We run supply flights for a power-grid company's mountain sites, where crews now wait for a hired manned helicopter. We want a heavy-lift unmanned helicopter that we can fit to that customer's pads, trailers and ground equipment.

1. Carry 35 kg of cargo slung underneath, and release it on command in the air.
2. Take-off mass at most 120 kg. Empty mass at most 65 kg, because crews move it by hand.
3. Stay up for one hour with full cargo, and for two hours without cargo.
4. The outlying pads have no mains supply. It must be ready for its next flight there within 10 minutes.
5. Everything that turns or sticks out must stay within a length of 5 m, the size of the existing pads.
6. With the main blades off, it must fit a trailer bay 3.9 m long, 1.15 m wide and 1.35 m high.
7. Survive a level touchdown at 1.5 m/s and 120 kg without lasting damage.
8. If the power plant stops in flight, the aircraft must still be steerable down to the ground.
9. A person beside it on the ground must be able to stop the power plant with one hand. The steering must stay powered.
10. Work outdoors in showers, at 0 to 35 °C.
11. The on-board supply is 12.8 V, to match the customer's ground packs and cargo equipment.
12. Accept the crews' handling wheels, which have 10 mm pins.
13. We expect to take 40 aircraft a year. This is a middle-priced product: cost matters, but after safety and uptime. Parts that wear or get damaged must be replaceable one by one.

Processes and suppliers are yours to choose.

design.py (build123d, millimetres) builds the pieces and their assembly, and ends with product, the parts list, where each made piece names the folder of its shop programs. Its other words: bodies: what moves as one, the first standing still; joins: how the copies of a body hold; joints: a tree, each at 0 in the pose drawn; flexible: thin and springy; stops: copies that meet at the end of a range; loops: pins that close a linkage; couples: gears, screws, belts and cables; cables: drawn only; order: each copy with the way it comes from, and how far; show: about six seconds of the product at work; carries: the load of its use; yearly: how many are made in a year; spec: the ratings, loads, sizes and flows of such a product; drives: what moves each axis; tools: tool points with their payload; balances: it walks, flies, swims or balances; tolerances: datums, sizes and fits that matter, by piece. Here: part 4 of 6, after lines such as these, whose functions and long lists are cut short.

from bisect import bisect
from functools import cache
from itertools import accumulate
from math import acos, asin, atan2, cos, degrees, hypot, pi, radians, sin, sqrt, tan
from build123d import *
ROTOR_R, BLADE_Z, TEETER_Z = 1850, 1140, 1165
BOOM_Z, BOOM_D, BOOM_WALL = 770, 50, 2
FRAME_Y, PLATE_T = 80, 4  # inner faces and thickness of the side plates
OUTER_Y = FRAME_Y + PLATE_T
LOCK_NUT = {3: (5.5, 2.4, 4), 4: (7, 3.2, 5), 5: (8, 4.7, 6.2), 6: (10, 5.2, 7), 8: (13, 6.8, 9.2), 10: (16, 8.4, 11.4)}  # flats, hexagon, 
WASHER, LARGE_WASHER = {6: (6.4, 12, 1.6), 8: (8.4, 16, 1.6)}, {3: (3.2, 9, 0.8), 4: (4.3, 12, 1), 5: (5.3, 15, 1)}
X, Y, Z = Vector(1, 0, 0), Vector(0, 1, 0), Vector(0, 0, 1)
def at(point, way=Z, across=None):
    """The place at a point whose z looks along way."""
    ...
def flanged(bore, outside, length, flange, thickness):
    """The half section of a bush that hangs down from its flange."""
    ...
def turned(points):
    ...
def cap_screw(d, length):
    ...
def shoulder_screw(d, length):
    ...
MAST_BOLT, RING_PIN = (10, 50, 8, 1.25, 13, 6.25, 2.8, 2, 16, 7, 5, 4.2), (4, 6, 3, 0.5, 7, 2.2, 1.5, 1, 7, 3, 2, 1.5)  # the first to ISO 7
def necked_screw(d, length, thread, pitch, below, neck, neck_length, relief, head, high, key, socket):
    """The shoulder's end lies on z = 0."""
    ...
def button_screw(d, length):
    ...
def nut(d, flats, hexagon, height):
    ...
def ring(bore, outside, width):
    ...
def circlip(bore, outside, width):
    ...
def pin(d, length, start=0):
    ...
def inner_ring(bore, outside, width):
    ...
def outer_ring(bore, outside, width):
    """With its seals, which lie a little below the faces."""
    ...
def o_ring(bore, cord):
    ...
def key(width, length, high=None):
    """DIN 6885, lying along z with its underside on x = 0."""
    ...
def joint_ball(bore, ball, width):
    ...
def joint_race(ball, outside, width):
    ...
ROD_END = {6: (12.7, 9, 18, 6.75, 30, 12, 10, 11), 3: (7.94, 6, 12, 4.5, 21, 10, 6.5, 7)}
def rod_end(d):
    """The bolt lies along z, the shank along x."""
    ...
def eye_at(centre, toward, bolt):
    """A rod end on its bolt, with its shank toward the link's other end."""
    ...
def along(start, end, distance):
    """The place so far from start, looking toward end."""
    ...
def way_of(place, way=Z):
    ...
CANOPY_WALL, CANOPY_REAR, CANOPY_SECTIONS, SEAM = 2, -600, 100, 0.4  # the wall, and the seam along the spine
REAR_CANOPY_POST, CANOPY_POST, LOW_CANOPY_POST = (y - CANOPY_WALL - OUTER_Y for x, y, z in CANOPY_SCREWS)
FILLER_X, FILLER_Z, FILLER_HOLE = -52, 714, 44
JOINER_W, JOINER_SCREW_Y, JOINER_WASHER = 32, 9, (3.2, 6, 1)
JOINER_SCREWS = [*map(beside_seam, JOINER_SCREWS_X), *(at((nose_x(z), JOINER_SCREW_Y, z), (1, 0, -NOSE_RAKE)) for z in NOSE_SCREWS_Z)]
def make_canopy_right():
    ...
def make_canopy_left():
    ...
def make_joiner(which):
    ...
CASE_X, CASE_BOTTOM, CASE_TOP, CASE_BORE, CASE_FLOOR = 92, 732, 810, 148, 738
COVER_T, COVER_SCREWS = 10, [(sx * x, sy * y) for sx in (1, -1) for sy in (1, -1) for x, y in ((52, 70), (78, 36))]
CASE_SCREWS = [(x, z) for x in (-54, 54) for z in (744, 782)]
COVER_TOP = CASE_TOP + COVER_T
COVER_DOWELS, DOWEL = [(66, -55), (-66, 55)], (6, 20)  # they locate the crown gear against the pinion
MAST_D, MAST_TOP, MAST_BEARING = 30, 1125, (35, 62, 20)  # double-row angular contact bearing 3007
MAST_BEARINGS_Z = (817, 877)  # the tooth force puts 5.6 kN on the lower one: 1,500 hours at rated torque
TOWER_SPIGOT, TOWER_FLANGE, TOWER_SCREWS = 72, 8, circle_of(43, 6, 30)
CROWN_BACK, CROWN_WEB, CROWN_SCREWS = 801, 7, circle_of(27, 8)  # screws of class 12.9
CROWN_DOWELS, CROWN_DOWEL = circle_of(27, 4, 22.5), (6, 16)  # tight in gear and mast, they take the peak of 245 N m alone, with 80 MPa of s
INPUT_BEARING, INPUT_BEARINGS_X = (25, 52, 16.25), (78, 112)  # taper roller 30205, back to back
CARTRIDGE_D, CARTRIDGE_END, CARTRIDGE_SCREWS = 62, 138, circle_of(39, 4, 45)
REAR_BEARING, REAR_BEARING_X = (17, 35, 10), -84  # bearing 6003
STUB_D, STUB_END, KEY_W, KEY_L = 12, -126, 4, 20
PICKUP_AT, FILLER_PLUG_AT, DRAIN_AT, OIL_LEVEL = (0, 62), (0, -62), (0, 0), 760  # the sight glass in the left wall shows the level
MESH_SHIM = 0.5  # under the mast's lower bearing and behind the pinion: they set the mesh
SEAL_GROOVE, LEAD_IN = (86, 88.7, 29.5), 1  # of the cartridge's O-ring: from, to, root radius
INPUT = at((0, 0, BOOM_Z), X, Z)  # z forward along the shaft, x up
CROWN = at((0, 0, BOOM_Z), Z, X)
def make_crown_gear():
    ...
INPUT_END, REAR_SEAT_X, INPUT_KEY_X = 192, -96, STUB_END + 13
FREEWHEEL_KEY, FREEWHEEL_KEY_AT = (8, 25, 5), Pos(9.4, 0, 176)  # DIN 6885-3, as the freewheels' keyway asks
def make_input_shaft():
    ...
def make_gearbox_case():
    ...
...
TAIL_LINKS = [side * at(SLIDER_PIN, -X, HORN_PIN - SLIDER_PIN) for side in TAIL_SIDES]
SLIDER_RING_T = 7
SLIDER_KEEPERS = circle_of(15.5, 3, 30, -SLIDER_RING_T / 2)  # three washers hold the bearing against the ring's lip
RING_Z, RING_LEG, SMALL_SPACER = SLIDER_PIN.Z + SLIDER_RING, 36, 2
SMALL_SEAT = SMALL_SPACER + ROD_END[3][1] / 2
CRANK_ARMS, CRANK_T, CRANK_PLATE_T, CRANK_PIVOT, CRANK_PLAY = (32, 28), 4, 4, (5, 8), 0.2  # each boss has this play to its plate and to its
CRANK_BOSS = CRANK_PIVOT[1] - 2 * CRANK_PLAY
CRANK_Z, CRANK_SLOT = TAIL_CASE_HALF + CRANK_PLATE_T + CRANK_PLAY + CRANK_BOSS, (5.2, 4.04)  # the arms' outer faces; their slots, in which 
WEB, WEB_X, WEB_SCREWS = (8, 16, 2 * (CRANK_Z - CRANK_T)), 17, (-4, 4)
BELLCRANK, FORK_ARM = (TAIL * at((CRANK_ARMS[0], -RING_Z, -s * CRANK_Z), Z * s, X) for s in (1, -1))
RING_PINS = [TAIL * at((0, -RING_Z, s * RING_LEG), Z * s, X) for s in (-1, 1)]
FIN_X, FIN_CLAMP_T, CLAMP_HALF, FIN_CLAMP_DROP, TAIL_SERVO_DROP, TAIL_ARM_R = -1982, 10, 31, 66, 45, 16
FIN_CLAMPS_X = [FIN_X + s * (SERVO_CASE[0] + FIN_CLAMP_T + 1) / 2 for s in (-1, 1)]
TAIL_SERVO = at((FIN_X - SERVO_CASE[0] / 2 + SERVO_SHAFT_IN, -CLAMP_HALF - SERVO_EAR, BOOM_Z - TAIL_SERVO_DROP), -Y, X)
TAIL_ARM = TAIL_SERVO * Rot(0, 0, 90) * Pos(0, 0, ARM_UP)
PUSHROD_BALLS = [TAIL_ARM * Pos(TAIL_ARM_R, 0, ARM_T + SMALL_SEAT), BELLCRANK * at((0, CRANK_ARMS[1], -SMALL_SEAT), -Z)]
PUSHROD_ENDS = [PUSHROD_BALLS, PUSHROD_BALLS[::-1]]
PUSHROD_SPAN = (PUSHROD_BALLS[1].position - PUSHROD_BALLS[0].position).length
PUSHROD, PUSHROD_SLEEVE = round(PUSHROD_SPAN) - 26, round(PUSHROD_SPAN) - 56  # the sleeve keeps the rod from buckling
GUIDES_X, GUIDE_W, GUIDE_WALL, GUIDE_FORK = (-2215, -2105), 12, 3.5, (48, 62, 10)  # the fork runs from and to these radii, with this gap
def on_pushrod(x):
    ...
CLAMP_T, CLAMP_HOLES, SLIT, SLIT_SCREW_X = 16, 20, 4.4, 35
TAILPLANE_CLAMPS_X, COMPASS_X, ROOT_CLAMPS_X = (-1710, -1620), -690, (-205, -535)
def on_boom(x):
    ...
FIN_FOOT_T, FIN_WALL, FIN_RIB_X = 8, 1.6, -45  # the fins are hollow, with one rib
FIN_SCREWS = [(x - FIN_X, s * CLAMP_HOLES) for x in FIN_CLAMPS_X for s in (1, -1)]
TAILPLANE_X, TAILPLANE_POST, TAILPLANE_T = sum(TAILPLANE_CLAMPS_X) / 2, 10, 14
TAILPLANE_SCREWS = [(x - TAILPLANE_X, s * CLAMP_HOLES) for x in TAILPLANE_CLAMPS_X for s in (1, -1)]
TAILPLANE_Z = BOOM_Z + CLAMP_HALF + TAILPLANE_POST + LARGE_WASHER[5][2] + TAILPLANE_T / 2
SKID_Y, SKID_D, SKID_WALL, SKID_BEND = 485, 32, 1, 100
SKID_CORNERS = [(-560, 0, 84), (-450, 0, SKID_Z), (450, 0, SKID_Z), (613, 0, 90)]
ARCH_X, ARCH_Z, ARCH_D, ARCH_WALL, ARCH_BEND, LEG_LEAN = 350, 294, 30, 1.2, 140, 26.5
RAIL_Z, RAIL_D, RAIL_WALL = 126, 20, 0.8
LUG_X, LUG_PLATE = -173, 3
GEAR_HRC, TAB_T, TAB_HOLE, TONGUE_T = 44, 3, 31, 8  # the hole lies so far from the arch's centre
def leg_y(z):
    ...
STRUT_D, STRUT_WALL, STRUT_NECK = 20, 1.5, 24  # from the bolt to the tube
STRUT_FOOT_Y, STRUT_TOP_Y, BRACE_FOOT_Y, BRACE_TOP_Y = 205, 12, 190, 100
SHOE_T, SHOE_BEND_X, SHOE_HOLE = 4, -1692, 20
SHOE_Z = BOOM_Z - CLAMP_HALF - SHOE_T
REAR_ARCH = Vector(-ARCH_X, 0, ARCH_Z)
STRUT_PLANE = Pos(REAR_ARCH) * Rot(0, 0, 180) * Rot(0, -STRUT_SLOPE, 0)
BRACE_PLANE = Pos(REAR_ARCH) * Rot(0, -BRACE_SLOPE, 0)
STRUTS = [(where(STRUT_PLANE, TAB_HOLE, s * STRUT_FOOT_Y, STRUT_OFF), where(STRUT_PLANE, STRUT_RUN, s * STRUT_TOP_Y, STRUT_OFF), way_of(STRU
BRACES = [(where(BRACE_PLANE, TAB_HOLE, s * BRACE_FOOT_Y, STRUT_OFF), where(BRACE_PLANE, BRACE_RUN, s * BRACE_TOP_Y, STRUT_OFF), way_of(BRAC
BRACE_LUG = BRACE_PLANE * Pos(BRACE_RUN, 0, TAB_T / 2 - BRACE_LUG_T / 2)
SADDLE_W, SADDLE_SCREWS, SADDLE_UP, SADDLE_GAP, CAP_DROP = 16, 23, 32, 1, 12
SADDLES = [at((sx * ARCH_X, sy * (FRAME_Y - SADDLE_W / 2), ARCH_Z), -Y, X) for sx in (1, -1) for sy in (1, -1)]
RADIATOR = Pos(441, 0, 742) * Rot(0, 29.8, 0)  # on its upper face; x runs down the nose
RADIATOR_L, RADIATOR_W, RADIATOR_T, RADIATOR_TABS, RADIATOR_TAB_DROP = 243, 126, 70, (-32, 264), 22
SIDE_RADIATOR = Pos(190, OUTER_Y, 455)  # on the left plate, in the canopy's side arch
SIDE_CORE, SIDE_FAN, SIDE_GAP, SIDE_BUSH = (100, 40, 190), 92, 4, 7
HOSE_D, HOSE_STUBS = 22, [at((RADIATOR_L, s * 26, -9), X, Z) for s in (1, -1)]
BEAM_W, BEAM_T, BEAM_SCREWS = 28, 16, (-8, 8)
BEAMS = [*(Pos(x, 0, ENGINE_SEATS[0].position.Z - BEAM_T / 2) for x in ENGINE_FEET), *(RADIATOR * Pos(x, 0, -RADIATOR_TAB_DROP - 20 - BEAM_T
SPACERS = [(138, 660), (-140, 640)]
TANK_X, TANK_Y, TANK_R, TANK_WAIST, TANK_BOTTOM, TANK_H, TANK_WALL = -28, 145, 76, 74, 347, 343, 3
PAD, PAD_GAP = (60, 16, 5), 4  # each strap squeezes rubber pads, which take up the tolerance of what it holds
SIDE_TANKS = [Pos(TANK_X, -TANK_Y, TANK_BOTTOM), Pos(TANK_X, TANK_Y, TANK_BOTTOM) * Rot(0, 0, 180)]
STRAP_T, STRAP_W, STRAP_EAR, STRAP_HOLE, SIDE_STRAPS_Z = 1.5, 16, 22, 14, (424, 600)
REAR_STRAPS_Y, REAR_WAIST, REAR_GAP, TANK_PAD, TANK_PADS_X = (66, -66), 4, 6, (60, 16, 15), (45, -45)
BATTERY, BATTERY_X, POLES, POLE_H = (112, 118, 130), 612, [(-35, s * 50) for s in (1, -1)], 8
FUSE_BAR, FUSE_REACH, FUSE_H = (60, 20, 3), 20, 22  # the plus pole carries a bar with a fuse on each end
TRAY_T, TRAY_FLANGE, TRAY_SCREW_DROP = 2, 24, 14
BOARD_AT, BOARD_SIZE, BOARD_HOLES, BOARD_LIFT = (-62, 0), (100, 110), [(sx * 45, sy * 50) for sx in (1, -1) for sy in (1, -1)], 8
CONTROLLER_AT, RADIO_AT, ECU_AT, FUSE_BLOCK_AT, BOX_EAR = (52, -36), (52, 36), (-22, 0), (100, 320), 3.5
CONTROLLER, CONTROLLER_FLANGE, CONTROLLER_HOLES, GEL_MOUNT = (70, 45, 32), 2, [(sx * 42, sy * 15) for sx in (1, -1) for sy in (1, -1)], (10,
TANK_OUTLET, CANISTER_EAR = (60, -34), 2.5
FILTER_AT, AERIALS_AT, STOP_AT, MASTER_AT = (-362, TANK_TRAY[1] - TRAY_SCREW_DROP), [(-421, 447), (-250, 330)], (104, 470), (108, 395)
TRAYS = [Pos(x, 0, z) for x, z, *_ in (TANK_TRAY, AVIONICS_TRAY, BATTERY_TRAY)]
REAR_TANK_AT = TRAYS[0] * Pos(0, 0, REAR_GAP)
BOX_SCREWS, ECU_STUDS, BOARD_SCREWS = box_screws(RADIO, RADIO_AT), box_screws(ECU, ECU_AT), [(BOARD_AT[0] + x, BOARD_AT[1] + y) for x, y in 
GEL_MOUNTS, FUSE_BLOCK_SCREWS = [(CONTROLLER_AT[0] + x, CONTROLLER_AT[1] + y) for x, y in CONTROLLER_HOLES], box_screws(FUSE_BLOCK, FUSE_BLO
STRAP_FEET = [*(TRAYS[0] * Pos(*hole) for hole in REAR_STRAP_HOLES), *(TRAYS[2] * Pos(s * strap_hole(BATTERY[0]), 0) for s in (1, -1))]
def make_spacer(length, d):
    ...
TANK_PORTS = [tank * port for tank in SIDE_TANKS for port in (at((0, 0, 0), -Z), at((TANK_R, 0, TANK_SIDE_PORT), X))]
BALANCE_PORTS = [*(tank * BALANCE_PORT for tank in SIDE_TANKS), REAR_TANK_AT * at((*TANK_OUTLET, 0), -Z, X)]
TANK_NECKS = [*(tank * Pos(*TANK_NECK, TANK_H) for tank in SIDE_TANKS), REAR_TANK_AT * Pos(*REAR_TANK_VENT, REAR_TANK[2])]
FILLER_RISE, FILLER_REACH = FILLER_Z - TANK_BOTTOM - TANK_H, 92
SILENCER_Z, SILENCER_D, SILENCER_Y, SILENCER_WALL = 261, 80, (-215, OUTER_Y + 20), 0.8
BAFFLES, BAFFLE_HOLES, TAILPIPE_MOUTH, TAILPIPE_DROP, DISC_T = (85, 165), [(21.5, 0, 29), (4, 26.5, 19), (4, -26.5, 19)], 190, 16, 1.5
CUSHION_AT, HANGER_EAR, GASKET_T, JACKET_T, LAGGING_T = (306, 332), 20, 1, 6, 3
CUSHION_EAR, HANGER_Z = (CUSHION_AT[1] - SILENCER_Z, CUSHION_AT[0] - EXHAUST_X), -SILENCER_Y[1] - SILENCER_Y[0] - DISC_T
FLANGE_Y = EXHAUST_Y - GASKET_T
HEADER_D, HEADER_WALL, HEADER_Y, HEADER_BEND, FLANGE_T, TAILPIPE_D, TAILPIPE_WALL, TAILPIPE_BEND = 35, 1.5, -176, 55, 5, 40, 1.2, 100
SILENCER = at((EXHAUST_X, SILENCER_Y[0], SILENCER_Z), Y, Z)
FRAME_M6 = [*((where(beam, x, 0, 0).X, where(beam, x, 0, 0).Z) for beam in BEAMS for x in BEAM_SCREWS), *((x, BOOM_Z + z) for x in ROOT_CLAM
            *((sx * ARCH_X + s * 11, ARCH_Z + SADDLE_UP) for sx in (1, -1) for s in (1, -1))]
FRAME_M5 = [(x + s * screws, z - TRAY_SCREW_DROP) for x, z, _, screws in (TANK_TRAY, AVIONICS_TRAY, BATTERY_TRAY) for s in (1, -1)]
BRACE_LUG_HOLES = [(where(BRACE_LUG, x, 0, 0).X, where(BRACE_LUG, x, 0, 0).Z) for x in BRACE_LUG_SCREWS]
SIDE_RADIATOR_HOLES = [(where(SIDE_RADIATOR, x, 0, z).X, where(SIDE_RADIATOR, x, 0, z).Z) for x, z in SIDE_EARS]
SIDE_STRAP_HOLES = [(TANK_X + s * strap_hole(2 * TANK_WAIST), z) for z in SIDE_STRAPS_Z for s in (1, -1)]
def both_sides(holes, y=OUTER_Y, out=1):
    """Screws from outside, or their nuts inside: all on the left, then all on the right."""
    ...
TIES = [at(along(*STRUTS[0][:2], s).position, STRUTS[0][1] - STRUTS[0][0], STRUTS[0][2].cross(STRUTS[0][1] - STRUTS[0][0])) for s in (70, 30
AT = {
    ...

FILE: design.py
    "Joiner insert": [place * Pos(0, 0, -CANOPY_WALL - 0.1) for place in JOINER_SCREWS],
    "Joiner washer": JOINER_SCREWS,
    "Joiner screw": [place * Pos(0, 0, JOINER_WASHER[2]) for place in JOINER_SCREWS],
    "Gearbox case": [CROWN],
    "Gearbox cover": [Pos(0, 0, CASE_TOP)],
    "Cover O-ring": [Pos(0, 0, CASE_TOP + 0.75)],
    "Cover dowel": [Pos(x, y, COVER_TOP - 1 - DOWEL[1]) for x, y in COVER_DOWELS],
    "Cover screw": [Pos(x, y, COVER_TOP) for x, y in COVER_SCREWS],

    "Mast tower": [Pos(0, 0, MAST_BEARINGS_Z[0])],
    "Tower screw": [Pos(p + Z * (COVER_TOP + TOWER_FLANGE)) for p in TOWER_SCREWS],
    "Mast bearing inner": [Pos(0, 0, z) for z in MAST_BEARINGS_Z],
    "Mast shim": [Pos(0, 0, MAST_BEARINGS_Z[0] - MESH_SHIM)],
    "Mast spacer": [Pos(0, 0, MAST_BEARINGS_Z[0] + MAST_BEARING[2])],
    "Tower spacer": [Pos(0, 0, MAST_BEARINGS_Z[0] + MAST_BEARING[2])],
    "Mast": [ROTOR],
    "Mast nut": [Pos(0, 0, MAST_NUT_Z)],
    "Crown gear": [CROWN],
    "Crown screw": [at(p + Z * (CROWN_BACK - CROWN_WEB), -Z) for p in CROWN_SCREWS],
    "Crown dowel": [at(p + Z * (CROWN_BACK + MAST_FLANGE), -Z) for p in CROWN_DOWELS],
    "Input shaft": [INPUT],
    "Pinion shim": [INPUT * Pos(0, 0, INPUT_BEARINGS_X[0] - MESH_SHIM)],
    "Cartridge O-ring": [INPUT * Pos(0, 0, (SEAL_GROOVE[0] + SEAL_GROOVE[1]) / 2)],
    "Input cartridge": [INPUT],
    "Cartridge screw": [INPUT * Pos(p + Z * (CASE_X + 8)) for p in CARTRIDGE_SCREWS],
    "Input bearing inner": [INPUT * at((0, 0, CUP_END), -Z), INPUT * Pos(0, 0, INPUT_BEARINGS_X[1])],
    "Cone spacer": [INPUT * Pos(0, 0, CONE_FRONT)],
    "Sleeve O-ring": [INPUT * Pos(0, 0, SEAL_SLEEVE_X + SLEEVE_RING_ROOM[1] / 2)],
    "Seal sleeve": [INPUT * Pos(0, 0, SEAL_SLEEVE_X)],
    "Front seal": [INPUT * Pos(0, 0, CARTRIDGE_END - 8)],
    "Rear bearing inner": [INPUT * Pos(0, 0, REAR_BEARING_X)],
    "Rear seal": [INPUT * Pos(0, 0, -CASE_X + 1)],
    "Drain plug": [at((*DRAIN_AT, CASE_BOTTOM), -Z, X + Y)],
    "Sight glass": [at((0, FRAME_Y, OIL_LEVEL), Y)],
    "Oil filler": [Pos(*FILLER_PLUG_AT, COVER_TOP)],
    "Speed pickup": [Pos(*PICKUP_AT, COVER_TOP)],
    "Large pulley": [INPUT * Pos(0, 0, PULLEY_X)],
    "Pulley key": [INPUT * Pos(PULLEY_KEY_R, 0, FREEWHEEL_X + 0.1)],
    "Pulley circlip": [INPUT * Pos(0, 0, PULLEY_X + z) * Rot(0, 0, 180) for z in PULLEY_CLIPS_Z],
    "Freewheel key": [INPUT * FREEWHEEL_KEY_AT],
    "Freewheel": [INPUT * Pos(0, 0, FREEWHEEL_X + k * FREEWHEEL[2]) for k in (0, 1)],
    "End washer": [INPUT * Pos(0, 0, FREEWHEEL_X + 2 * FREEWHEEL[2]), CRANK * at((0, 0, PULLEY_X), -Z)],
    "End screw": [INPUT * Pos(0, 0, FREEWHEEL_X + 2 * FREEWHEEL[2] + 4), CRANK * at((0, 0, PULLEY_X - 4), -Z)],
    "Belt": [INPUT * Pos(0, 0, BELT_X)],
    "Engine": [Pos(0, 0, ENGINE_Z)],
    "Engine shaft": [CRANK],
    "Clutch": [CRANK],
    "Clutch drum": [CRANK],
    "Small pulley": [CRANK * Pos(0, 0, PULLEY_X)],
    "Pulley flange": [CRANK * Pos(0, 0, PULLEY_X - 2)],
    "Pulley washer": [CRANK * at(p + Z * (PULLEY_X - 2), -Z) for p in PULLEY_SCREWS],
    "Pulley screw": [CRANK * at(p + Z * (PULLEY_X - 2 - WASHER[6][2]), -Z) for p in PULLEY_SCREWS],
    "Engine pillar": ENGINE_SEATS,
    "Belt shim": [seat * Pos(0, 0, ENGINE_PILLAR) for seat in ENGINE_SEATS],
    "Engine screw": [seat * at((0, 0, -BEAM_T), -Z) for seat in ENGINE_SEATS],
    "Head post": [ROTOR],
    "Mast bolt": [ROTOR * at((0, FLARE_FLATS / 2 - MAST_BOLT[1], MAST_BOLT_Z), Y)],
    "Mast bolt washer": [ROTOR * at((0, -FLARE_FLATS / 2, MAST_BOLT_Z), -Y)],
    "Mast bolt nut": [ROTOR * at((0, -FLARE_FLATS / 2 - WASHER[8][2], MAST_BOLT_Z), -Y)],
    "Head cap": [Pos(0, 0, POST_TOP)],
    "Cap screw": [Pos(0, 0, POST_TOP + 9)],
    "Teeter damper": [ROTOR * Pos(0, 0, DAMPER_Z)],
    "Teeter pin": [ROTOR * at((0, 0, TEETER_Z), Y)],
    "Hub": [ROTOR * Pos(0, 0, BLADE_Z)],
    "Teeter bush": TEETER_CAPS,
    "Teeter liner": [cap * Pos(0, 0, TEETER_SEAL_ROOM - TEETER_REACH) for cap in TEETER_CAPS],
    "Teeter seal": [cap * Pos(0, 0, TEETER_SEAL_ROOM / 2 - TEETER_REACH) for cap in TEETER_CAPS],
    "Grease screw": [cap * Pos(0, 0, TEETER_FLOOR + TEETER_CAP) for cap in TEETER_CAPS],
    "Teeter screw": [cap * Pos(p + Z * 4) for cap in TEETER_CAPS for p in TEETER_SCREWS],
    "Spindle": SPINDLES,
    "Spindle pin": [s * Pos(SPINDLE_PIN_AT + Z * (SPINDLE_COLLAR - 0.3 - SPINDLE_PIN[1])) for s in SPINDLES],
    "Stop ring": [s * Pos(0, 0, SPINDLE_COLLAR) for s in SPINDLES],
    "Root bearing inner": [s * Pos(0, 0, ROOT_BEARING_R) for s in SPINDLES],
    "Grip bearing inner": [s * Pos(0, 0, GRIP_BEARING_R) for s in SPINDLES],
    "Thrust housing washer": [s * Pos(0, 0, THRUST_R) for s in SPINDLES],
    "Thrust shaft washer": [s * Pos(0, 0, THRUST_R + GRIP_THRUST[2] - THRUST_WASHER_T) for s in SPINDLES],
    "Thrust ring": [s * Pos(0, 0, THRUST_R + GRIP_THRUST[2]) for s in SPINDLES],
    "Grip shim": [s * Pos(0, 0, GRIP_BEARING_R - GRIP_SHIM[2]) for s in SPINDLES],
    "Spindle washer": [s * Pos(0, 0, SPINDLE_END) for s in SPINDLES],
    "Spindle screw": [s * Pos(0, 0, SPINDLE_END + SPINDLE_WASHER_T) for s in SPINDLES],
    "Blade grip": GRIPS,
    "Pitch horn": [g * HORN for g in GRIPS],
    "Horn screw": [g * HORN * at((r, HORN_SEAT + 9, 0), Y) for g in GRIPS for r in HORN_SCREWS],
    "Main blade": BLADES,
    "Root plate": [blade * Pos(0, 0, z) for blade in BLADES for z in (ROOT_T / 2, -FORK_GAP / 2)],
    "Root bolt": [blade * Pos(x, y, FORK_GAP / 2) for blade in BLADES for x, y in ROOT_BOLTS],
    "Root nut": [blade * at((x, y, -FORK_GAP / 2), -Z) for blade in BLADES for x, y in ROOT_BOLTS],
    "Balance bar": [blade * BALANCE_BAR_AT for blade in BLADES],
    "Bar packing": [blade * BAR_PACKING_AT for blade in BLADES],
    "Root pin": [blade * Pos(x, y, -FORK_GAP / 2) for blade in BLADES for x, y in BAR_PINS + WOOD_PINS],
    "Blade bush": [g * at((FORK_GAP / 2, 0, BLADE_BOLT_R), -X) for g in GRIPS],
    "Cheek bush": [blade * at((BLADE_BOLT_R, 0, s * FORK_FLATS / 2), Z * s) for blade in BLADES for s in (1, -1)],
    "Blade bolt": [blade * Pos(BLADE_BOLT_R, 0, FORK_FLATS / 2 + CHEEK_BUSH[4]) for blade in BLADES],
    "Blade nut": [blade * at((BLADE_BOLT_R, 0, -FORK_FLATS / 2 - CHEEK_BUSH[4]), -Z) for blade in BLADES],
    "Scissor collar": [ROTOR],
    "Collar screw": [ROTOR * at(p + Z * (COLLAR_FOOT + 30), -Z) for p in COLLAR_SCREWS],
    "Swash ball": [SWASH],
    "Swash liner": [SWASH * Pos(0, 0, -SWASH_LINER[2] / 2)],
    "Swash race": [SWASH, SWASH * Rot(180, 0, 0)],
    "Race clip": [SWASH * Pos(0, 0, -SWASH_RACE[1] - RACE_CLIP[2])],
    "Swash inner ring": [ROTOR * SWASH],
    "Swash bearing inner": [SWASH * Pos(0, 0, -5)],
    "Swash circlip": [SWASH * Pos(0, 0, -7.1)],
    "Swash outer ring": [SWASH],
    "Keeper washer": [SWASH * Pos(p) for p in KEEPERS],
    "Keeper screw": [SWASH * Pos(p + Z * LARGE_WASHER[4][2]) for p in KEEPERS],
    "Scissor arm": SCISSOR_ARMS,
    "Scissor link": SCISSOR_LINKS,
    "Scissor bolt": [s * Pos(0, 0, SCISSOR_W / 2) for s in SCISSOR_ARMS + SCISSOR_LINKS],
    "Scissor nut": [s * at((0, 0, -SCISSOR_W / 2), -Z) for s in SCISSOR_ARMS + SCISSOR_LINKS],
    "Scissor race": SCISSOR_BALLS,
    "Scissor ball": SCISSOR_BALLS,
    "Scissor spacer": [ball * Pos(0, 0, -BALL_SEAT) for ball in SCISSOR_BALLS],
    "Scissor screw": [ball * Pos(0, 0, 3) for ball in SCISSOR_BALLS],
    "Stay block": [at((STAY_PIVOT[0], 0, STAY_PIVOT[1]), -Y, X)],
    "Stay screw": [at((REAR_BRACKET_X - BRACKET_T - STAY_FOOT, 0, z), -X) for z in STAY_SCREWS_Z],
    "Rear bracket": [Pos(REAR_BRACKET_X - BRACKET_T, 0, COVER_TOP)],
    "Front bracket": [Pos(FRONT_BRACKET_X, 0, COVER_TOP)],
    "Bracket screw": [Pos(x, y, COVER_TOP + BRACKET_T) for x, y in BRACKET_FEET],
    "Servo": [*SERVOS, TAIL_SERVO],
    "Servo shaft": [a * Pos(0, 0, -ARM_UP) for a in (*SERVO_ARMS, TAIL_ARM)],
    "Servo screw": [s * Pos(x, y, SERVO_FLANGE - SERVO_EAR) for s in SERVOS for x, y in SERVO_SCREWS],
    "Tail servo screw": [TAIL_SERVO * Pos(x, y, SERVO_FLANGE - SERVO_EAR) for x, y in SERVO_SCREWS],
    "Servo arm": SERVO_ARMS,
    "Arm screw": [a * Pos(0, 0, ARM_T) for a in (*SERVO_ARMS, TAIL_ARM)],
    "Rod end": [eye_at(end.position, other.position, way_of(end)) for end, other in LINK_ENDS],
    "Rod end ball": [end for end, _ in LINK_ENDS],
    "Ball spacer": [end * Pos(0, 0, z) for z in (-BALL_SEAT, BALL_W / 2) for end, _ in LINK_ENDS],
    "Link bolt": [end * Pos(0, 0, BALL_SEAT) for end, _ in LINK_ENDS],
    "Servo stud": [along(a.position, b.position, ((b.position - a.position).length + SERVO_STUD) / 2) for a, b in SERVO_LINKS],
    "Pitch rod": [along(a.position, b.position, ((b.position - a.position).length - PITCH_ROD) / 2) for a, b in PITCH_LINKS],
    "Link nut": [along(end.position, other.position, ROD_END[6][4]) for end, other in LINK_ENDS],
    "Tail case": [TAIL],
    "Grease plug": [TAIL * Pos(GREASE_PLUG_X, 0, TAIL_CASE_HALF)],
    "Tail cover": [TAIL_AXIS],
    "Tail cover screw": [TAIL_AXIS * Pos(p + Z * (TAIL_CASE_HALF + 3)) for p in TAIL_COVER_SCREWS],
    "Tail bearing inner": [TAIL_AXIS * Pos(0, 0, TAIL_GEAR_BACK[1]), *(TAIL_INPUT * Pos(0, 0, x) for x in (TAIL_GEAR_BACK[0], PLUG_END - 8))],
    "Far bearing inner": [TAIL_AXIS * Pos(0, 0, TAIL_FAR_Z - 6)],
    "Boom plug": [TAIL_INPUT],
    "Boom screw": [TAIL * at((x, 0, s * TAIL_CASE_HALF), Z * s) for x in BOOM_SCREWS_X for s in (1, -1)],
    "Tail input shaft": [TAIL_INPUT],
    "Tail circlip": [TAIL_INPUT * Pos(0, 0, PLUG_END)],
    "Tail wheel": [TAIL_INPUT],
    "Tail pinion": [TAIL_ROTOR],
    "Gear shim": [place * Pos(0, 0, z - MESH_SHIM) for place, z in zip((TAIL_INPUT, TAIL_ROTOR), TAIL_GEAR_BACK)],
    "Gear pin": [place * at((0, 0, z), Y) for place, z in zip((TAIL_INPUT, TAIL_ROTOR), TAIL_GEAR_PIN)],
    "Tail shaft": [TAIL_ROTOR],
    "Coupling": COUPLINGS,
    "Coupling key": [place * Pos(STUB_D / 2 - 2.5, 0, z) for place, z in ((INPUT, INPUT_KEY_X), (TAIL_INPUT, TAIL_KEY_Z))],
    "Coupling pin": [c * at((0, 0, COUPLING_PIN), Y) for c in COUPLINGS],
    "Drive tube": [INPUT * Pos(0, 0, DRIVE_REAR)],
    "Bearing carrier": [INPUT * Pos(0, 0, x) for x in CARRIERS_X],
    "Carrier circlip": [INPUT * Pos(0, 0, x + CARRIER_SEAT - CARRIER_CLIP[2]) for x in CARRIERS_X],
    "Carrier O-ring": [INPUT * Pos(0, 0, x + z) for x in CARRIERS_X for z in CARRIER_RINGS_Z],
    "Carrier bearing inner": [INPUT * Pos(0, 0, x + CARRIER_SEAT) for x in CARRIERS_X],
    "Boom": [INPUT * Pos(0, 0, BOOM_REAR)],
    "Tail hub": TAIL_SPINDLES[:1],
    "Tail hub pin": [TAIL_ROTOR * at((0, 0, TAIL_PLANE), Y)],
    "Tail hub nut": [TAIL_ROTOR * Pos(0, 0, TAIL_SEAT + TAIL_HUB_FLATS)],
    "Tail grip bearing inner": [s * Pos(0, 0, r) for s in TAIL_SPINDLES for r in TAIL_BEARINGS_R],
    "Tail thrust housing washer": [s * Pos(0, 0, TAIL_THRUST_R) for s in TAIL_SPINDLES],
    "Tail thrust shaft washer": [s * Pos(0, 0, TAIL_THRUST_R + 6.3) for s in TAIL_SPINDLES],
    "Tail shim": [s * Pos(0, 0, TAIL_THRUST_R + TAIL_THRUST[2]) for s in TAIL_SPINDLES],
    "Tail washer": [s * Pos(0, 0, TAIL_SPINDLE_END) for s in TAIL_SPINDLES],
    "Tail spindle screw": [s * Pos(0, 0, TAIL_SPINDLE_END + TAIL_WASHER_T) for s in TAIL_SPINDLES],
    "Tail grip": TAIL_GRIPS,
    "Tail blade": TAIL_BLADES,
    "Tail root plate": [blade * Pos(0, 0, z) for blade in TAIL_BLADES for z in (TAIL_ROOT_T / 2, -TAIL_FORK_GAP / 2)],
    "Tail bar": [blade * TAIL_BAR_AT for blade in TAIL_BLADES],
    "Upper tail packing": [blade * TAIL_PACKINGS_AT[0] for blade in TAIL_BLADES],
    "Lower tail packing": [blade * TAIL_PACKINGS_AT[1] for blade in TAIL_BLADES],
    "Tail root pin": [blade * Pos(x, y, -TAIL_FORK_GAP / 2) for blade in TAIL_BLADES for x, y in TAIL_BAR_PINS + TAIL_WOOD_PINS],
    "Tail blade bush": [blade * Pos(TAIL_BOLT_R, 0, -TAIL_FORK_GAP / 2) for blade in TAIL_BLADES],
    "Tail cheek bush": [blade * at((TAIL_BOLT_R, 0, s * TAIL_FORK_FLATS / 2), Z * s) for blade in TAIL_BLADES for s in (1, -1)],
    "Tail blade bolt": [blade * Pos(TAIL_BOLT_R, 0, TAIL_FORK_FLATS / 2 + TAIL_CHEEK_BUSH[4]) for blade in TAIL_BLADES],
    "Tail blade nut": [blade * at((TAIL_BOLT_R, 0, -TAIL_FORK_FLATS / 2 - TAIL_CHEEK_BUSH[4]), -Z) for blade in TAIL_BLADES],
    "Pitch slider": [TAIL_ROTOR * Pos(0, 0, SLIDER_PIN.Z)],
    "Slider bearing inner": [TAIL_AXIS * Pos(0, 0, RING_Z - SLIDER_RING_T / 2)],
    "Slider circlip": [TAIL_AXIS * Pos(0, 0, RING_Z - SLIDER_RING_T / 2 - 1)],
    "Slider ring": [TAIL_AXIS * Pos(0, 0, RING_Z)],
    "Slider keeper": [TAIL_AXIS * at(p + Z * RING_Z, -Z) for p in SLIDER_KEEPERS],
    "Slider keeper screw": [TAIL_AXIS * at(p + Z * (RING_Z - LARGE_WASHER[3][2]), -Z) for p in SLIDER_KEEPERS],
    "Tail link": [link * Pos(0, 0, 0.05) for link in TAIL_LINKS],
    "Tail link screw": [link * Pos(x, 0, 4) for link in TAIL_LINKS for x in (0, TAIL_LINK)],
    "Crank plate": [TAIL * Pos(0, 0, z) for z in (-TAIL_CASE_HALF, TAIL_CASE_HALF + CRANK_PLATE_T)],
    "Crank plate screw": [TAIL * at((x, y, s * (TAIL_CASE_HALF + CRANK_PLATE_T)), Z * s) for s in (-1, 1) for x, y in CRANK_PLATE_SCREWS],
    "Bellcrank": [BELLCRANK],
    "Fork arm": [FORK_ARM],
    "Fork web": [BELLCRANK * Pos(WEB_X, 0, CRANK_Z)],
    "Web screw": [arm * at((WEB_X, y, 0), -Z) for arm in (BELLCRANK, FORK_ARM) for y in WEB_SCREWS],
    "Ring pin": RING_PINS,
    "Crank pivot": [arm * at((0, 0, -CRANK_PLAY), -Z) for arm in (BELLCRANK, FORK_ARM)],
    "Crank pivot nut": [arm * Pos(0, 0, CRANK_BOSS + CRANK_PLAY + CRANK_PLATE_T) for arm in (BELLCRANK, FORK_ARM)],
    "Small rod end": [eye_at(a.position, b.position, way_of(a)) for a, b in PUSHROD_ENDS],
    "Small rod end ball": PUSHROD_BALLS,
    "Small spacer": [ball * Pos(0, 0, -SMALL_SEAT) for ball in PUSHROD_BALLS],
    "Small link bolt": [ball * Pos(0, 0, 3) for ball in PUSHROD_BALLS],
    "Pushrod": [along(*(b.position for b in PUSHROD_BALLS), (PUSHROD_SPAN - PUSHROD) / 2)],
    "Pushrod sleeve": [along(*(b.position for b in PUSHROD_BALLS), (PUSHROD_SPAN - PUSHROD_SLEEVE) / 2)],
    "Pushrod nut": [along(a.position, b.position, ROD_END[3][4]) for a, b in PUSHROD_ENDS],
    "Pushrod guide": [at((x, 0, BOOM_Z), X, on_pushrod(x) - (x, 0, BOOM_Z)) for x in GUIDES_X],
    "Tail servo arm": [TAIL_ARM],
    "Boom clamp": [on_boom(x) for x in (*TAILPLANE_CLAMPS_X, COMPASS_X)],
    "Boom clamp screw": [Pos(x, SLIT_SCREW_X, BOOM_Z + 10) for x in (*TAILPLANE_CLAMPS_X, COMPASS_X)],
    "Fin clamp": [on_boom(x) for x in FIN_CLAMPS_X],
    "Fin clamp screw": [Pos(x, SLIT_SCREW_X, BOOM_Z + 10) for x in FIN_CLAMPS_X],
    "Root clamp": [on_boom(x) for x in ROOT_CLAMPS_X],
    "Root clamp screw": [at((x, -10, BOOM_Z + SLIT_SCREW_X), -Y) for x in ROOT_CLAMPS_X],
    "Upper fin": [Pos(FIN_X, 0, BOOM_Z + CLAMP_HALF)],
    "Lower fin": [at((FIN_X, 0, BOOM_Z - FIN_CLAMP_DROP), -Z, X)],
    "Fin screw": [at((FIN_X + x, y, BOOM_Z + s * (high + FIN_FOOT_T)), Z * s) for s, high in ((1, CLAMP_HALF), (-1, FIN_CLAMP_DROP)) for x, y in FIN_SCREWS],
    "Tailplane": [at((TAILPLANE_X, 0, TAILPLANE_Z), Z, -Y)],
    "Tailplane post": [Pos(TAILPLANE_X + x, y, BOOM_Z + CLAMP_HALF) for x, y in TAILPLANE_SCREWS],
    "Tailplane washer": [at((TAILPLANE_X + x, y, TAILPLANE_Z + s * TAILPLANE_T / 2), Z * s) for s in (-1, 1) for x, y in TAILPLANE_SCREWS],
    "Tailplane screw": [Pos(TAILPLANE_X + x, y, TAILPLANE_Z + TAILPLANE_T / 2 + LARGE_WASHER[5][2]) for x, y in TAILPLANE_SCREWS],
    "Skid": [Pos(0, s * SKID_Y) for s in (1, -1)],
    "Arch": [Pos(s * ARCH_X, 0) for s in (-1, 1)],
    "Side rail": [Pos(0, s * leg_y(RAIL_Z), RAIL_Z) * Rot(s * LEG_LEAN, 0, 0) for s in (1, -1)],
    "Wheel lug": [at((LUG_X, s * SKID_Y, SKID_D), -Y, X) for s in (1, -1)],
    "Tab": [*(plane * Pos(0, s * y) for plane, y in ((STRUT_PLANE, STRUT_FOOT_Y), (BRACE_PLANE, BRACE_FOOT_Y)) for s in (1, -1)), *(at(REAR_ARCH + Y * s * STRUT_FOOT_Y, X, -Z) for s in (1, -1))],
    "Skid plug": [Pos(0, s * SKID_Y) * at(a, Vector(a) - Vector(b)) for s in (1, -1) for a, b in (SKID_CORNERS[:2], SKID_CORNERS[:1:-1])],
    "Strut": [along(a, b, STRUT_NECK) for a, b, _ in STRUTS],
    "Brace": [along(a, b, STRUT_NECK) for a, b, _ in BRACES],
    "Strut end": [at(p, q - p, up) for a, b, up in STRUTS + BRACES for p, q in ((a, b), (b, a))],
    "Foot bolt": [at(a + up * TONGUE_T / 2, up) for a, _, up in STRUTS + BRACES],
    "Foot nut": [at(a - up * (TONGUE_T / 2 + TAB_T), -up) for a, _, up in STRUTS + BRACES],
    "Strut screw": [at(b - up * TONGUE_T / 2, -up) for _, b, up in STRUTS],
    "Strut nut": [at(b + up * (TONGUE_T / 2 + SHOE_T), up) for _, b, up in STRUTS],
    "Brace screw": [at(b + up * TONGUE_T / 2, up) for _, b, up in BRACES],
    "Strut shoe": [Pos(SHOE_BEND_X, 0, SHOE_Z)],
    "Shoe screw": [at((TAILPLANE_CLAMPS_X[0], s * CLAMP_HOLES, SHOE_Z), -Z) for s in (1, -1)],
    "Brace lug": [BRACE_LUG * Pos(0, OUTER_Y), BRACE_LUG * Pos(0, -OUTER_Y) * Rot(0, 0, 180)],
    "Brace lug screw": [at((x, s * FRAME_Y, z), Y * -s) for s in (1, -1) for x, z in BRACE_LUG_HOLES],
    "Saddle": SADDLES,
    "Saddle cap": SADDLES,
    "Saddle screw": [saddle * at((s * SADDLE_SCREWS, -CAP_DROP, 0), -Y) for saddle in SADDLES for s in (1, -1)],
    "Side plate": [at((0, y, 0), -Y, X) for y in (OUTER_Y, -FRAME_Y)],
    "Case screw": both_sides(CASE_SCREWS),
    "Frame screw": both_sides(FRAME_M6),
    "Tray screw": both_sides(FRAME_M5),
    "Tray nut": both_sides(FRAME_M5, FRAME_Y - TRAY_T, -1),
    "Cross beam": BEAMS,
    "Frame spacer": [at((x, -FRAME_Y, z), Y) for x, z in SPACERS],
    "Tank tray": TRAYS[:1],
    "Avionics tray": TRAYS[1:2],
    "Battery tray": TRAYS[2:],
    "Mount screw": [beam * at((0, s * BEAM_HOLES_Y, -BEAM_T / 2), -Z) for beam in BEAMS[2:4] for s in (1, -1)],

    "Radiator mount": [beam * Pos(0, s * BEAM_HOLES_Y, BEAM_T / 2) for beam in BEAMS[2:4] for s in (1, -1)],
    "Radiator": [RADIATOR],
    "Radiator nut": [RADIATOR * Pos(x, s * BEAM_HOLES_Y, 8 - RADIATOR_TAB_DROP) for x in RADIATOR_TABS for s in (1, -1)],
    "Hose clip": [RADIATOR * stub * Pos(0, 0, 14) for stub in HOSE_STUBS],
    "Side radiator": [SIDE_RADIATOR],
    "Side radiator screw": [at((x, OUTER_Y + SIDE_BUSH, z), Y) for x, z in SIDE_RADIATOR_HOLES],
    "Side radiator nut": [at((x, FRAME_Y, z), -Y) for x, z in SIDE_RADIATOR_HOLES],
    "Side tank": SIDE_TANKS,
    "Rubber pad": [*(at((TANK_X, s * OUTER_Y, z), Y * s, X) for s in (-1, 1) for z in SIDE_STRAPS_Z), *(TRAYS[2] * Pos(0, s * (BATTERY[1] + PAD[1]) / 2) for s in (1, -1)), TRAYS[2] * Pos(0, 0, BATTERY[2])],
    "Side strap": [at((TANK_X, s * OUTER_Y, z), Y * s, X) for s in (-1, 1) for z in SIDE_STRAPS_Z],
    "Side strap screw": both_sides(SIDE_STRAP_HOLES, OUTER_Y + STRAP_T),
    "Side strap nut": both_sides(SIDE_STRAP_HOLES, FRAME_Y, -1),
    "Rear tank": [REAR_TANK_AT],
    "Tank pad": [TRAYS[0] * Pos(x, y) for x in TANK_PADS_X for y in REAR_STRAPS_Y],
    "Rear strap": [TRAYS[0] * Pos(0, y) for y in REAR_STRAPS_Y],
    "Battery strap": TRAYS[2:],
    "Strap screw": [foot * Pos(0, 0, STRAP_T) for foot in STRAP_FEET],
    "Strap nut": [foot * at((0, 0, -TRAY_T), -Z) for foot in STRAP_FEET],
    "Port grommet": TANK_PORTS,
    "Neck grommet": TANK_NECKS + BALANCE_PORTS,
    "Tank fitting": TANK_PORTS[:3],
    "Level sender": TANK_PORTS[3:],
    "Balance tee": BALANCE_PORTS[:1],
    "Balance fitting": BALANCE_PORTS[1:2],
    "Balance elbow": BALANCE_PORTS[2:],
    "Filler neck": TANK_NECKS[:1],
    "Filler cap": [at((FILLER_X, -TANK_Y - FILLER_REACH, FILLER_Z), -Y)],
    "Tank vent": TANK_NECKS[1:],
    "Fuel filter": [at((FILTER_AT[0], -OUTER_Y, FILTER_AT[1]), -Y, X)],
    "Fuel pump": [at((FILTER_AT[0], OUTER_Y, FILTER_AT[1]), Y, -X)],
    "Canister screw": both_sides([FILTER_AT], OUTER_Y + CANISTER_EAR),
    "Canister nut": both_sides([FILTER_AT], FRAME_Y - TRAY_T, -1),
    "Battery": TRAYS[2:],
    "Terminal fuses": [TRAYS[2] * Pos(*POLES[0], BATTERY[2] + POLE_H)],
    "Pole screw": [TRAYS[2] * Pos(*POLES[0], BATTERY[2] + POLE_H + FUSE_BAR[2])],
    "Distribution board": [TRAYS[1] * Pos(*BOARD_AT, BOARD_LIFT)],
    "Board spacer": [TRAYS[1] * Pos(x, y) for x, y in BOARD_SCREWS],
    "Board screw": [TRAYS[1] * Pos(x, y, BOARD_LIFT + 1.6) for x, y in BOARD_SCREWS],
    "Flight controller": [TRAYS[1] * Pos(*CONTROLLER_AT, GEL_MOUNT[1])],
    "Gel mount": [TRAYS[1] * at((x, y, GEL_MOUNT[1]), -Z) for x, y in GEL_MOUNTS],
    "Gel mount screw": [TRAYS[1] * Pos(x, y, GEL_MOUNT[1] + CONTROLLER_FLANGE) for x, y in GEL_MOUNTS],
    "Gel mount nut": [TRAYS[1] * at((x, y, -TRAY_T), -Z) for x, y in GEL_MOUNTS],
    "Data radio": [TRAYS[1] * Pos(RADIO_AT)],
    "Engine controller": [TRAYS[0] * at((*ECU_AT, -TRAY_T), -Z, X)],
    "Box screw": [TRAYS[1] * Pos(x, y, BOX_EAR) for x, y in BOX_SCREWS],
    "Box stud": [TRAYS[0] * at((x, y, 0), -Z) for x, y in ECU_STUDS],
    "Box nut": [*(TRAYS[1] * at((x, y, -TRAY_T), -Z) for x, y in BOX_SCREWS), *(TRAYS[0] * at((x, y, -TRAY_T - BOX_EAR), -Z) for x, y in ECU_STUDS)],
    "Fuse block": [at((FUSE_BLOCK_AT[0], FRAME_Y, FUSE_BLOCK_AT[1]), -Y, X)],
    "Fuse block screw": [at((x, OUTER_Y, z), Y) for x, z in FUSE_BLOCK_SCREWS],
    "Fuse block nut": [at((x, FRAME_Y - BOX_EAR, z), -Y) for x, z in FUSE_BLOCK_SCREWS],
    "Aerial": [at((x, -OUTER_Y, z), -Y, X) for x, z in AERIALS_AT],
    "Aerial nut": [at((x, -FRAME_Y, z), Y) for x, z in AERIALS_AT],
    "Compass": [Pos(COMPASS_X, 0, BOOM_Z + CLAMP_HALF)],
    "Compass screw": [Pos(COMPASS_X, s * CLAMP_HOLES, BOOM_Z + CLAMP_HALF + 3) for s in (1, -1)],
    "Satellite aerial": [Pos(TAILPLANE_X - 12, 0, TAILPLANE_Z + TAILPLANE_T / 2)],
    "Altimeter": [BEAMS[1] * Pos(0, 0, -BEAM_T / 2)],
    "Altimeter screw": [BEAMS[1] * Pos(0, 0, BEAM_T / 2)],
    "Cargo hook": [BEAMS[4] * Pos(0, 0, -BEAM_T / 2)],
    "Hook screw": [BEAMS[4] * Pos(0, s * BEAM_HOLES_Y, BEAM_T / 2) for s in (1, -1)],
    "Stop button": [at((STOP_AT[0], OUTER_Y, STOP_AT[1]), Y)],
    "Stop button nut": [at((STOP_AT[0], FRAME_Y, STOP_AT[1]), -Y)],
    "Master switch": [at((MASTER_AT[0], OUTER_Y, MASTER_AT[1]), Y)],
    "Master switch nut": [at((MASTER_AT[0], FRAME_Y, MASTER_AT[1]), -Y)],
    "Cable tie": TIES,
    "Silencer": [SILENCER],
    "Silencer end": [SILENCER * Pos(0, 0, SILENCER_Y[1] - SILENCER_Y[0])],
    "Silencer outlet": [SILENCER * Pos(0, 0, -DISC_T)],
    "Silencer baffle": [SILENCER * Pos(0, 0, z) for z in BAFFLES],
    "Silencer hanger": [SILENCER * Pos(0, 0, HANGER_Z)],
    "Silencer jacket": [SILENCER],
    "Silencer cushion": both_sides([CUSHION_AT]),
    "Cushion screw": both_sides([CUSHION_AT], FRAME_Y, -1),
    "Hanger screw": both_sides([CUSHION_AT], SILENCER_Y[1] + DISC_T),
    "Header pipe": [Pos(EXHAUST_X, 0)],
    "Bellows": [Pos(EXHAUST_X, HEADER_Y)],
    "Lagging": [Pos(EXHAUST_X, 0)],
    "Tailpipe": [Pos(EXHAUST_X, 0)],
    "Exhaust flange": [at((EXHAUST_X, FLANGE_Y, ENGINE_Z), -Y, X)],
    "Exhaust gasket": [at((EXHAUST_X, EXHAUST_Y, ENGINE_Z), -Y, X)],
    "Exhaust screw": [at((EXHAUST_X + x, FLANGE_Y - FLANGE_T, ENGINE_Z), -Y) for x in EXHAUST_BOLTS],
}
AT.update({name.replace(" inner", " outer"): places for name, places in AT.items() if name.endswith(" inner")})  # the rings of a bearing
AT["Freewheel outer ring"] = AT["Freewheel"]

if __name__ == "__main__":
    assembly = Compound(children=[
        *[place * make_canopy_right() for place in AT["Canopy right"]],  # Canopy right
        *[place * make_canopy_left() for place in AT["Canopy left"]],  # Canopy left
        *[place * make_spacer(CANOPY_POST, 12) for place in AT["Canopy post"]],  # Canopy post
        *[place * make_spacer(LOW_CANOPY_POST, 12) for place in AT["Low canopy post"]],  # Low canopy post
        *[place * make_spacer(REAR_CANOPY_POST, 12) for place in AT["Rear canopy post"]],  # Rear canopy post
        *[place * button_screw(6, 16) for place in AT["Post screw"]],  # Post screw
        *[place * ring(*WASHER[6]) for place in AT["Canopy washer"]],  # Canopy washer
        *[place * button_screw(6, 16) for place in AT["Canopy screw"]],  # Canopy screw
        *[place * make_joiner("spine") for place in AT["Spine joiner"]],  # Spine joiner
        *[place * make_joiner("brow") for place in AT["Brow joiner"]],  # Brow joiner
        *[place * make_joiner("nose") for place in AT["Nose joiner"]],  # Nose joiner
        *[place * turned([(1.5, -4), (2, -4), (2, 0), (1.5, 0)]) for place in AT["Joiner insert"]],  # Joiner insert
        *[place * ring(*JOINER_WASHER) for place in AT["Joiner washer"]],  # Joiner washer
        *[place * button_screw(3, 8) for place in AT["Joiner screw"]],  # Joiner screw
        *[place * make_gearbox_case() for place in AT["Gearbox case"]],  # Gearbox case
        *[place * make_gearbox_cover() for place in AT["Gearbox cover"]],  # Gearbox cover
        *[place * o_ring(148, 2) for place in AT["Cover O-ring"]],  # Cover O-ring
        *[place * pin(*DOWEL) for place in AT["Cover dowel"]],  # Cover dowel
        *[place * cap_screw(6, 22) for place in AT["Cover screw"]],  # Cover screw
        *[place * make_mast_tower() for place in AT["Mast tower"]],  # Mast tower
        *[place * cap_screw(6, 16) for place in AT["Tower screw"]],  # Tower screw
        *[place * inner_ring(*MAST_BEARING) for place in AT["Mast bearing inner"]],  # Mast bearing inner
        *[place * outer_ring(*MAST_BEARING) for place in AT["Mast bearing outer"]],  # Mast bearing outer
        *[place * ring(35.05, 45, MESH_SHIM) for place in AT["Mast shim"]],  # Mast shim
        *[place * turned(MAST_SPACER_SECTION) for place in AT["Mast spacer"]],  # Mast spacer
        *[place * turned(TOWER_SPACER_SECTION) for place in AT["Tower spacer"]],  # Tower spacer
        *[place * make_mast() for place in AT["Mast"]],  # Mast
        *[place * make_mast_nut() for place in AT["Mast nut"]],  # Mast nut
        *[place * make_crown_gear() for place in AT["Crown gear"]],  # Crown gear
        *[place * cap_screw(6, 14) for place in AT["Crown screw"]],  # Crown screw
        *[place * pin(*CROWN_DOWEL) for place in AT["Crown dowel"]],  # Crown dowel
        *[place * make_input_shaft() for place in AT["Input shaft"]],  # Input shaft
        *[place * ring(25.05, 35, MESH_SHIM) for place in AT["Pinion shim"]],  # Pinion shim
        *[place * o_ring(59, 2) for place in AT["Cartridge O-ring"]],  # Cartridge O-ring
        *[place * make_input_cartridge() for place in AT["Input cartridge"]],  # Input cartridge
        *[place * cap_screw(6, 20) for place in AT["Cartridge screw"]],  # Cartridge screw
        *[place * make_input_cone() for place in AT["Input bearing inner"]],  # Input bearing inner
        *[place * make_input_cup() for place in AT["Input bearing outer"]],  # Input bearing outer
        *[place * make_cone_spacer() for place in AT["Cone spacer"]],  # Cone spacer
        *[place * o_ring(25, 1.5) for place in AT["Sleeve O-ring"]],  # Sleeve O-ring
        *[place * turned(SEAL_SLEEVE_SECTION) for place in AT["Seal sleeve"]],  # Seal sleeve
        *[place * ring(32, 52, 7) for place in AT["Front seal"]],  # Front seal
        *[place * inner_ring(*REAR_BEARING) for place in AT["Rear bearing inner"]],  # Rear bearing inner
        *[place * outer_ring(*REAR_BEARING) for place in AT["Rear bearing outer"]],  # Rear bearing outer
        *[place * ring(17, 35, 7) for place in AT["Rear seal"]],  # Rear seal
        *[place * make_drain_valve() for place in AT["Drain plug"]],  # Drain plug
        *[place * screw_plug(12, 7, 17, 6) for place in AT["Sight glass"]],  # Sight glass
        *[place * screw_plug(10, 10, 14, 14) for place in AT["Oil filler"]],  # Oil filler
        *[place * screw_plug(10, 18, 14, 18) for place in AT["Speed pickup"]],  # Speed pickup
        *[place * make_large_pulley() for place in AT["Large pulley"]],  # Large pulley
        *[place * make_pulley_key() for place in AT["Pulley key"]],  # Pulley key
        *[place * circlip(*PULLEY_CLIP) for place in AT["Pulley circlip"]],  # Pulley circlip
        *[place * key(*FREEWHEEL_KEY) for place in AT["Freewheel key"]],  # Freewheel key
        *[place * make_freewheel() for place in AT["Freewheel"]],  # Freewheel
        *[place * make_freewheel_outer_ring() for place in AT["Freewheel outer ring"]],  # Freewheel outer ring
        *[place * turned(END_WASHER_SECTION) for place in AT["End washer"]],  # End washer
        *[place * cap_screw(10, 25) for place in AT["End screw"]],  # End screw
        *[place * make_belt() for place in AT["Belt"]],  # Belt
        *[place * make_engine() for place in AT["Engine"]],  # Engine
        *[place * make_engine_shaft() for place in AT["Engine shaft"]],  # Engine shaft
        *[place * make_clutch() for place in AT["Clutch"]],  # Clutch
        *[place * make_clutch_drum() for place in AT["Clutch drum"]],  # Clutch drum
        *[place * make_small_pulley() for place in AT["Small pulley"]],  # Small pulley
        *[place * make_pulley_flange() for place in AT["Pulley flange"]],  # Pulley flange
        *[place * ring(*WASHER[6]) for place in AT["Pulley washer"]],  # Pulley washer
        *[place * cap_screw(6, 45) for place in AT["Pulley screw"]],  # Pulley screw
        *[place * turned(PILLAR_SECTION) for place in AT["Engine pillar"]],  # Engine pillar
        *[place * ring(8.4, 28, BELT_SHIM) for place in AT["Belt shim"]],  # Belt shim
        *[place * cap_screw(8, 50) for place in AT["Engine screw"]],  # Engine screw
        *[place * make_head_post() for place in AT["Head post"]],  # Head post
        *[place * necked_screw(*MAST_BOLT) for place in AT["Mast bolt"]],  # Mast bolt
        *[place * ring(*WASHER[8]) for place in AT["Mast bolt washer"]],  # Mast bolt washer
        *[place * nut(8, *LOCK_NUT[8]) for place in AT["Mast bolt nut"]],  # Mast bolt nut
        *[place * turned(CAP_SECTION) for place in AT["Head cap"]],  # Head cap
        *[place * cap_screw(5, 16) for place in AT["Cap screw"]],  # Cap screw
        *[place * make_teeter_damper() for place in AT["Teeter damper"]],  # Teeter damper
        *[place * pin(TEETER_PIN, TEETER_PIN_L, -TEETER_PIN_L / 2) for place in AT["Teeter pin"]],  # Teeter pin
        *[place * make_hub() for place in AT["Hub"]],  # Hub
        *[place * make_teeter_bush() for place in AT["Teeter bush"]],  # Teeter bush
        *[place * ring(*TEETER_LINER) for place in AT["Teeter liner"]],  # Teeter liner
        *[place * o_ring(*TEETER_SEAL) for place in AT["Teeter seal"]],  # Teeter seal
        *[place * button_screw(4, TEETER_CAP) for place in AT["Grease screw"]],  # Grease screw
        *[place * button_screw(4, 10) for place in AT["Teeter screw"]],  # Teeter screw
        *[place * make_spindle() for place in AT["Spindle"]],  # Spindle
        *[place * pin(*SPINDLE_PIN) for place in AT["Spindle pin"]],  # Spindle pin
        *[place * turned(STOP_RING_SECTION) for place in AT["Stop ring"]],  # Stop ring
        *[place * inner_ring(*ROOT_BEARING) for place in AT["Root bearing inner"]],  # Root bearing inner
        *[place * outer_ring(*ROOT_BEARING) for place in AT["Root bearing outer"]],  # Root bearing outer
        *[place * inner_ring(*GRIP_BEARING) for place in AT["Grip bearing inner"]],  # Grip bearing inner
        *[place * outer_ring(*GRIP_BEARING) for place in AT["Grip bearing outer"]],  # Grip bearing outer
        *[place * ring(21, GRIP_THRUST[1], GRIP_THRUST[2] - THRUST_WASHER_T) for place in AT["Thrust housing washer"]],  # Thrust housing washer
        *[place * ring(*GRIP_THRUST[:2], THRUST_WASHER_T) for place in AT["Thrust shaft washer"]],  # Thrust shaft washer
        *[place * turned(THRUST_RING_SECTION) for place in AT["Thrust ring"]],  # Thrust ring
        *[place * ring(*GRIP_SHIM) for place in AT["Grip shim"]],  # Grip shim
        *[place * turned(SPINDLE_WASHER_SECTION) for place in AT["Spindle washer"]],  # Spindle washer
        *[place * cap_screw(12, 25) for place in AT["Spindle screw"]],  # Spindle screw
        *[place * make_blade_grip() for place in AT["Blade grip"]],  # Blade grip
        *[place * make_pitch_horn() for place in AT["Pitch horn"]],  # Pitch horn
        *[place * cap_screw(6, 16) for place in AT["Horn screw"]],  # Horn screw
        *[place * make_main_blade() for place in AT["Main blade"]],  # Main blade
        *[place * make_root_plate() for place in AT["Root plate"]],  # Root plate
        *[place * button_screw(5, 35) for place in AT["Root bolt"]],  # Root bolt
        *[place * nut(5, *LOCK_NUT[5]) for place in AT["Root nut"]],  # Root nut
        *[place * make_balance_bar() for place in AT["Balance bar"]],  # Balance bar
        *[place * make_bar_packing() for place in AT["Bar packing"]],  # Bar packing
        *[place * pin(ROOT_PIN, FORK_GAP) for place in AT["Root pin"]],  # Root pin
        *[place * turned(BLADE_BUSH_SECTION) for place in AT["Blade bush"]],  # Blade bush
        *[place * turned(flanged(*CHEEK_BUSH)) for place in AT["Cheek bush"]],  # Cheek bush
        *[place * shoulder_screw(12, 50) for place in AT["Blade bolt"]],  # Blade bolt
        *[place * nut(10, *LOCK_NUT[10]) for place in AT["Blade nut"]],  # Blade nut
        *[place * make_scissor_collar() for place in AT["Scissor collar"]],  # Scissor collar
        *[place * cap_screw(4, 30) for place in AT["Collar screw"]],  # Collar screw
        *[place * make_swash_ball() for place in AT["Swash ball"]],  # Swash ball
        *[place * ring(*SWASH_LINER) for place in AT["Swash liner"]],  # Swash liner
        *[place * make_swash_race() for place in AT["Swash race"]],  # Swash race
        *[place * circlip(*RACE_CLIP) for place in AT["Race clip"]],  # Race clip
        *[place * make_inner_ring() for place in AT["Swash inner ring"]],  # Swash inner ring
        *[place * inner_ring(*SWASH_BEARING) for place in AT["Swash bearing inner"]],  # Swash bearing inner
        *[place * outer_ring(*SWASH_BEARING) for place in AT["Swash bearing outer"]],  # Swash bearing outer
        *[place * circlip(57, 65, 2) for place in AT["Swash circlip"]],  # Swash circlip
        *[place * make_outer_ring() for place in AT["Swash outer ring"]],  # Swash outer ring
        *[place * ring(*LARGE_WASHER[4]) for place in AT["Keeper washer"]],  # Keeper washer
        *[place * button_screw(4, 8) for place in AT["Keeper screw"]],  # Keeper screw
        *[place * make_scissor_arm() for place in AT["Scissor arm"]],  # Scissor arm
        *[place * make_scissor_link() for place in AT["Scissor link"]],  # Scissor link
        *[place * shoulder_screw(5, SCISSOR_W) for place in AT["Scissor bolt"]],  # Scissor bolt
        *[place * nut(4, *LOCK_NUT[4]) for place in AT["Scissor nut"]],  # Scissor nut
        *[place * joint_race(*SCISSOR_RACE) for place in AT["Scissor race"]],  # Scissor race
        *[place * joint_ball(*SCISSOR_BALL) for place in AT["Scissor ball"]],  # Scissor ball
        *[place * ring(6.1, 8, BALL_SEAT - 3) for place in AT["Scissor spacer"]],  # Scissor spacer
        *[place * cap_screw(6, 20) for place in AT["Scissor screw"]],  # Scissor screw
        *[place * make_stay_block() for place in AT["Stay block"]],  # Stay block
        *[place * cap_screw(4, 12) for place in AT["Stay screw"]],  # Stay screw
        *[place * make_rear_bracket() for place in AT["Rear bracket"]],  # Rear bracket
        *[place * make_front_bracket() for place in AT["Front bracket"]],  # Front bracket
        *[place * cap_screw(4, 10) for place in AT["Bracket screw"]],  # Bracket screw
        *[place * make_servo() for place in AT["Servo"]],  # Servo
        *[place * make_servo_shaft() for place in AT["Servo shaft"]],  # Servo shaft
        *[place * button_screw(4, 8) for place in AT["Servo screw"]],  # Servo screw
        *[place * button_screw(4, 8) for place in AT["Tail servo screw"]],  # Tail servo screw
        *[place * make_servo_arm() for place in AT["Servo arm"]],  # Servo arm
        *[place * button_screw(5, 10) for place in AT["Arm screw"]],  # Arm screw
        *[place * rod_end(6) for place in AT["Rod end"]],  # Rod end
        *[place * joint_ball(6, *ROD_END[6][:2]) for place in AT["Rod end ball"]],  # Rod end ball
        *[place * turned(BALL_SPACER_SECTION) for place in AT["Ball spacer"]],  # Ball spacer
        *[place * cap_screw(6, 25) for place in AT["Link bolt"]],  # Link bolt
        *[place * pin(6, SERVO_STUD, -SERVO_STUD) for place in AT["Servo stud"]],  # Servo stud
        *[place * pin(6, PITCH_ROD) for place in AT["Pitch rod"]],  # Pitch rod
        *[place * nut(6, 10, 3, 3) for place in AT["Link nut"]],  # Link nut
        *[place * make_tail_case() for place in AT["Tail case"]],  # Tail case
        *[place * screw_plug(8, 8, 12, 12) for place in AT["Grease plug"]],  # Grease plug
        *[place * make_tail_cover() for place in AT["Tail cover"]],  # Tail cover
        *[place * cap_screw(3, 8) for place in AT["Tail cover screw"]],  # Tail cover screw
        *[place * inner_ring(*TAIL_BEARING) for place in AT["Tail bearing inner"]],  # Tail bearing inner
        *[place * outer_ring(*TAIL_BEARING) for place in AT["Tail bearing outer"]],  # Tail bearing outer
        *[place * inner_ring(*TAIL_FAR_BEARING) for place in AT["Far bearing inner"]],  # Far bearing inner
        *[place * outer_ring(*TAIL_FAR_BEARING) for place in AT["Far bearing outer"]],  # Far bearing outer
        *[place * make_boom_plug() for place in AT["Boom plug"]],  # Boom plug
        *[place * button_screw(5, 16) for place in AT["Boom screw"]],  # Boom screw
        *[place * make_tail_input_shaft() for place in AT["Tail input shaft"]],  # Tail input shaft
        *[place * circlip(11.5, 15.5, 1) for place in AT["Tail circlip"]],  # Tail circlip
        *[place * make_tail_gear(0) for place in AT["Tail wheel"]],  # Tail wheel
        *[place * make_tail_gear(1) for place in AT["Tail pinion"]],  # Tail pinion
        *[place * ring(12.05, 18, MESH_SHIM) for place in AT["Gear shim"]],  # Gear shim
        *[place * pin(3, 24, -12) for place in AT["Gear pin"]],  # Gear pin
        *[place * make_tail_shaft() for place in AT["Tail shaft"]],  # Tail shaft
        *[place * make_coupling() for place in AT["Coupling"]],  # Coupling
        *[place * key(KEY_W, KEY_L) for place in AT["Coupling key"]],  # Coupling key
        *[place * pin(4, 24, -12) for place in AT["Coupling pin"]],  # Coupling pin
        *[place * make_drive_tube() for place in AT["Drive tube"]],  # Drive tube
        *[place * turned(CARRIER_SECTION) for place in AT["Bearing carrier"]],  # Bearing carrier
        *[place * circlip(*CARRIER_CLIP) for place in AT["Carrier circlip"]],  # Carrier circlip
        *[place * o_ring(*CARRIER_RING) for place in AT["Carrier O-ring"]],  # Carrier O-ring
        *[place * inner_ring(*CARRIER_BEARING) for place in AT["Carrier bearing inner"]],  # Carrier bearing inner
        *[place * outer_ring(*CARRIER_BEARING) for place in AT["Carrier bearing outer"]],  # Carrier bearing outer
        *[place * make_boom() for place in AT["Boom"]],  # Boom
        *[place * make_tail_hub() for place in AT["Tail hub"]],  # Tail hub
        *[place * pin(3, 22, -11) for place in AT["Tail hub pin"]],  # Tail hub pin
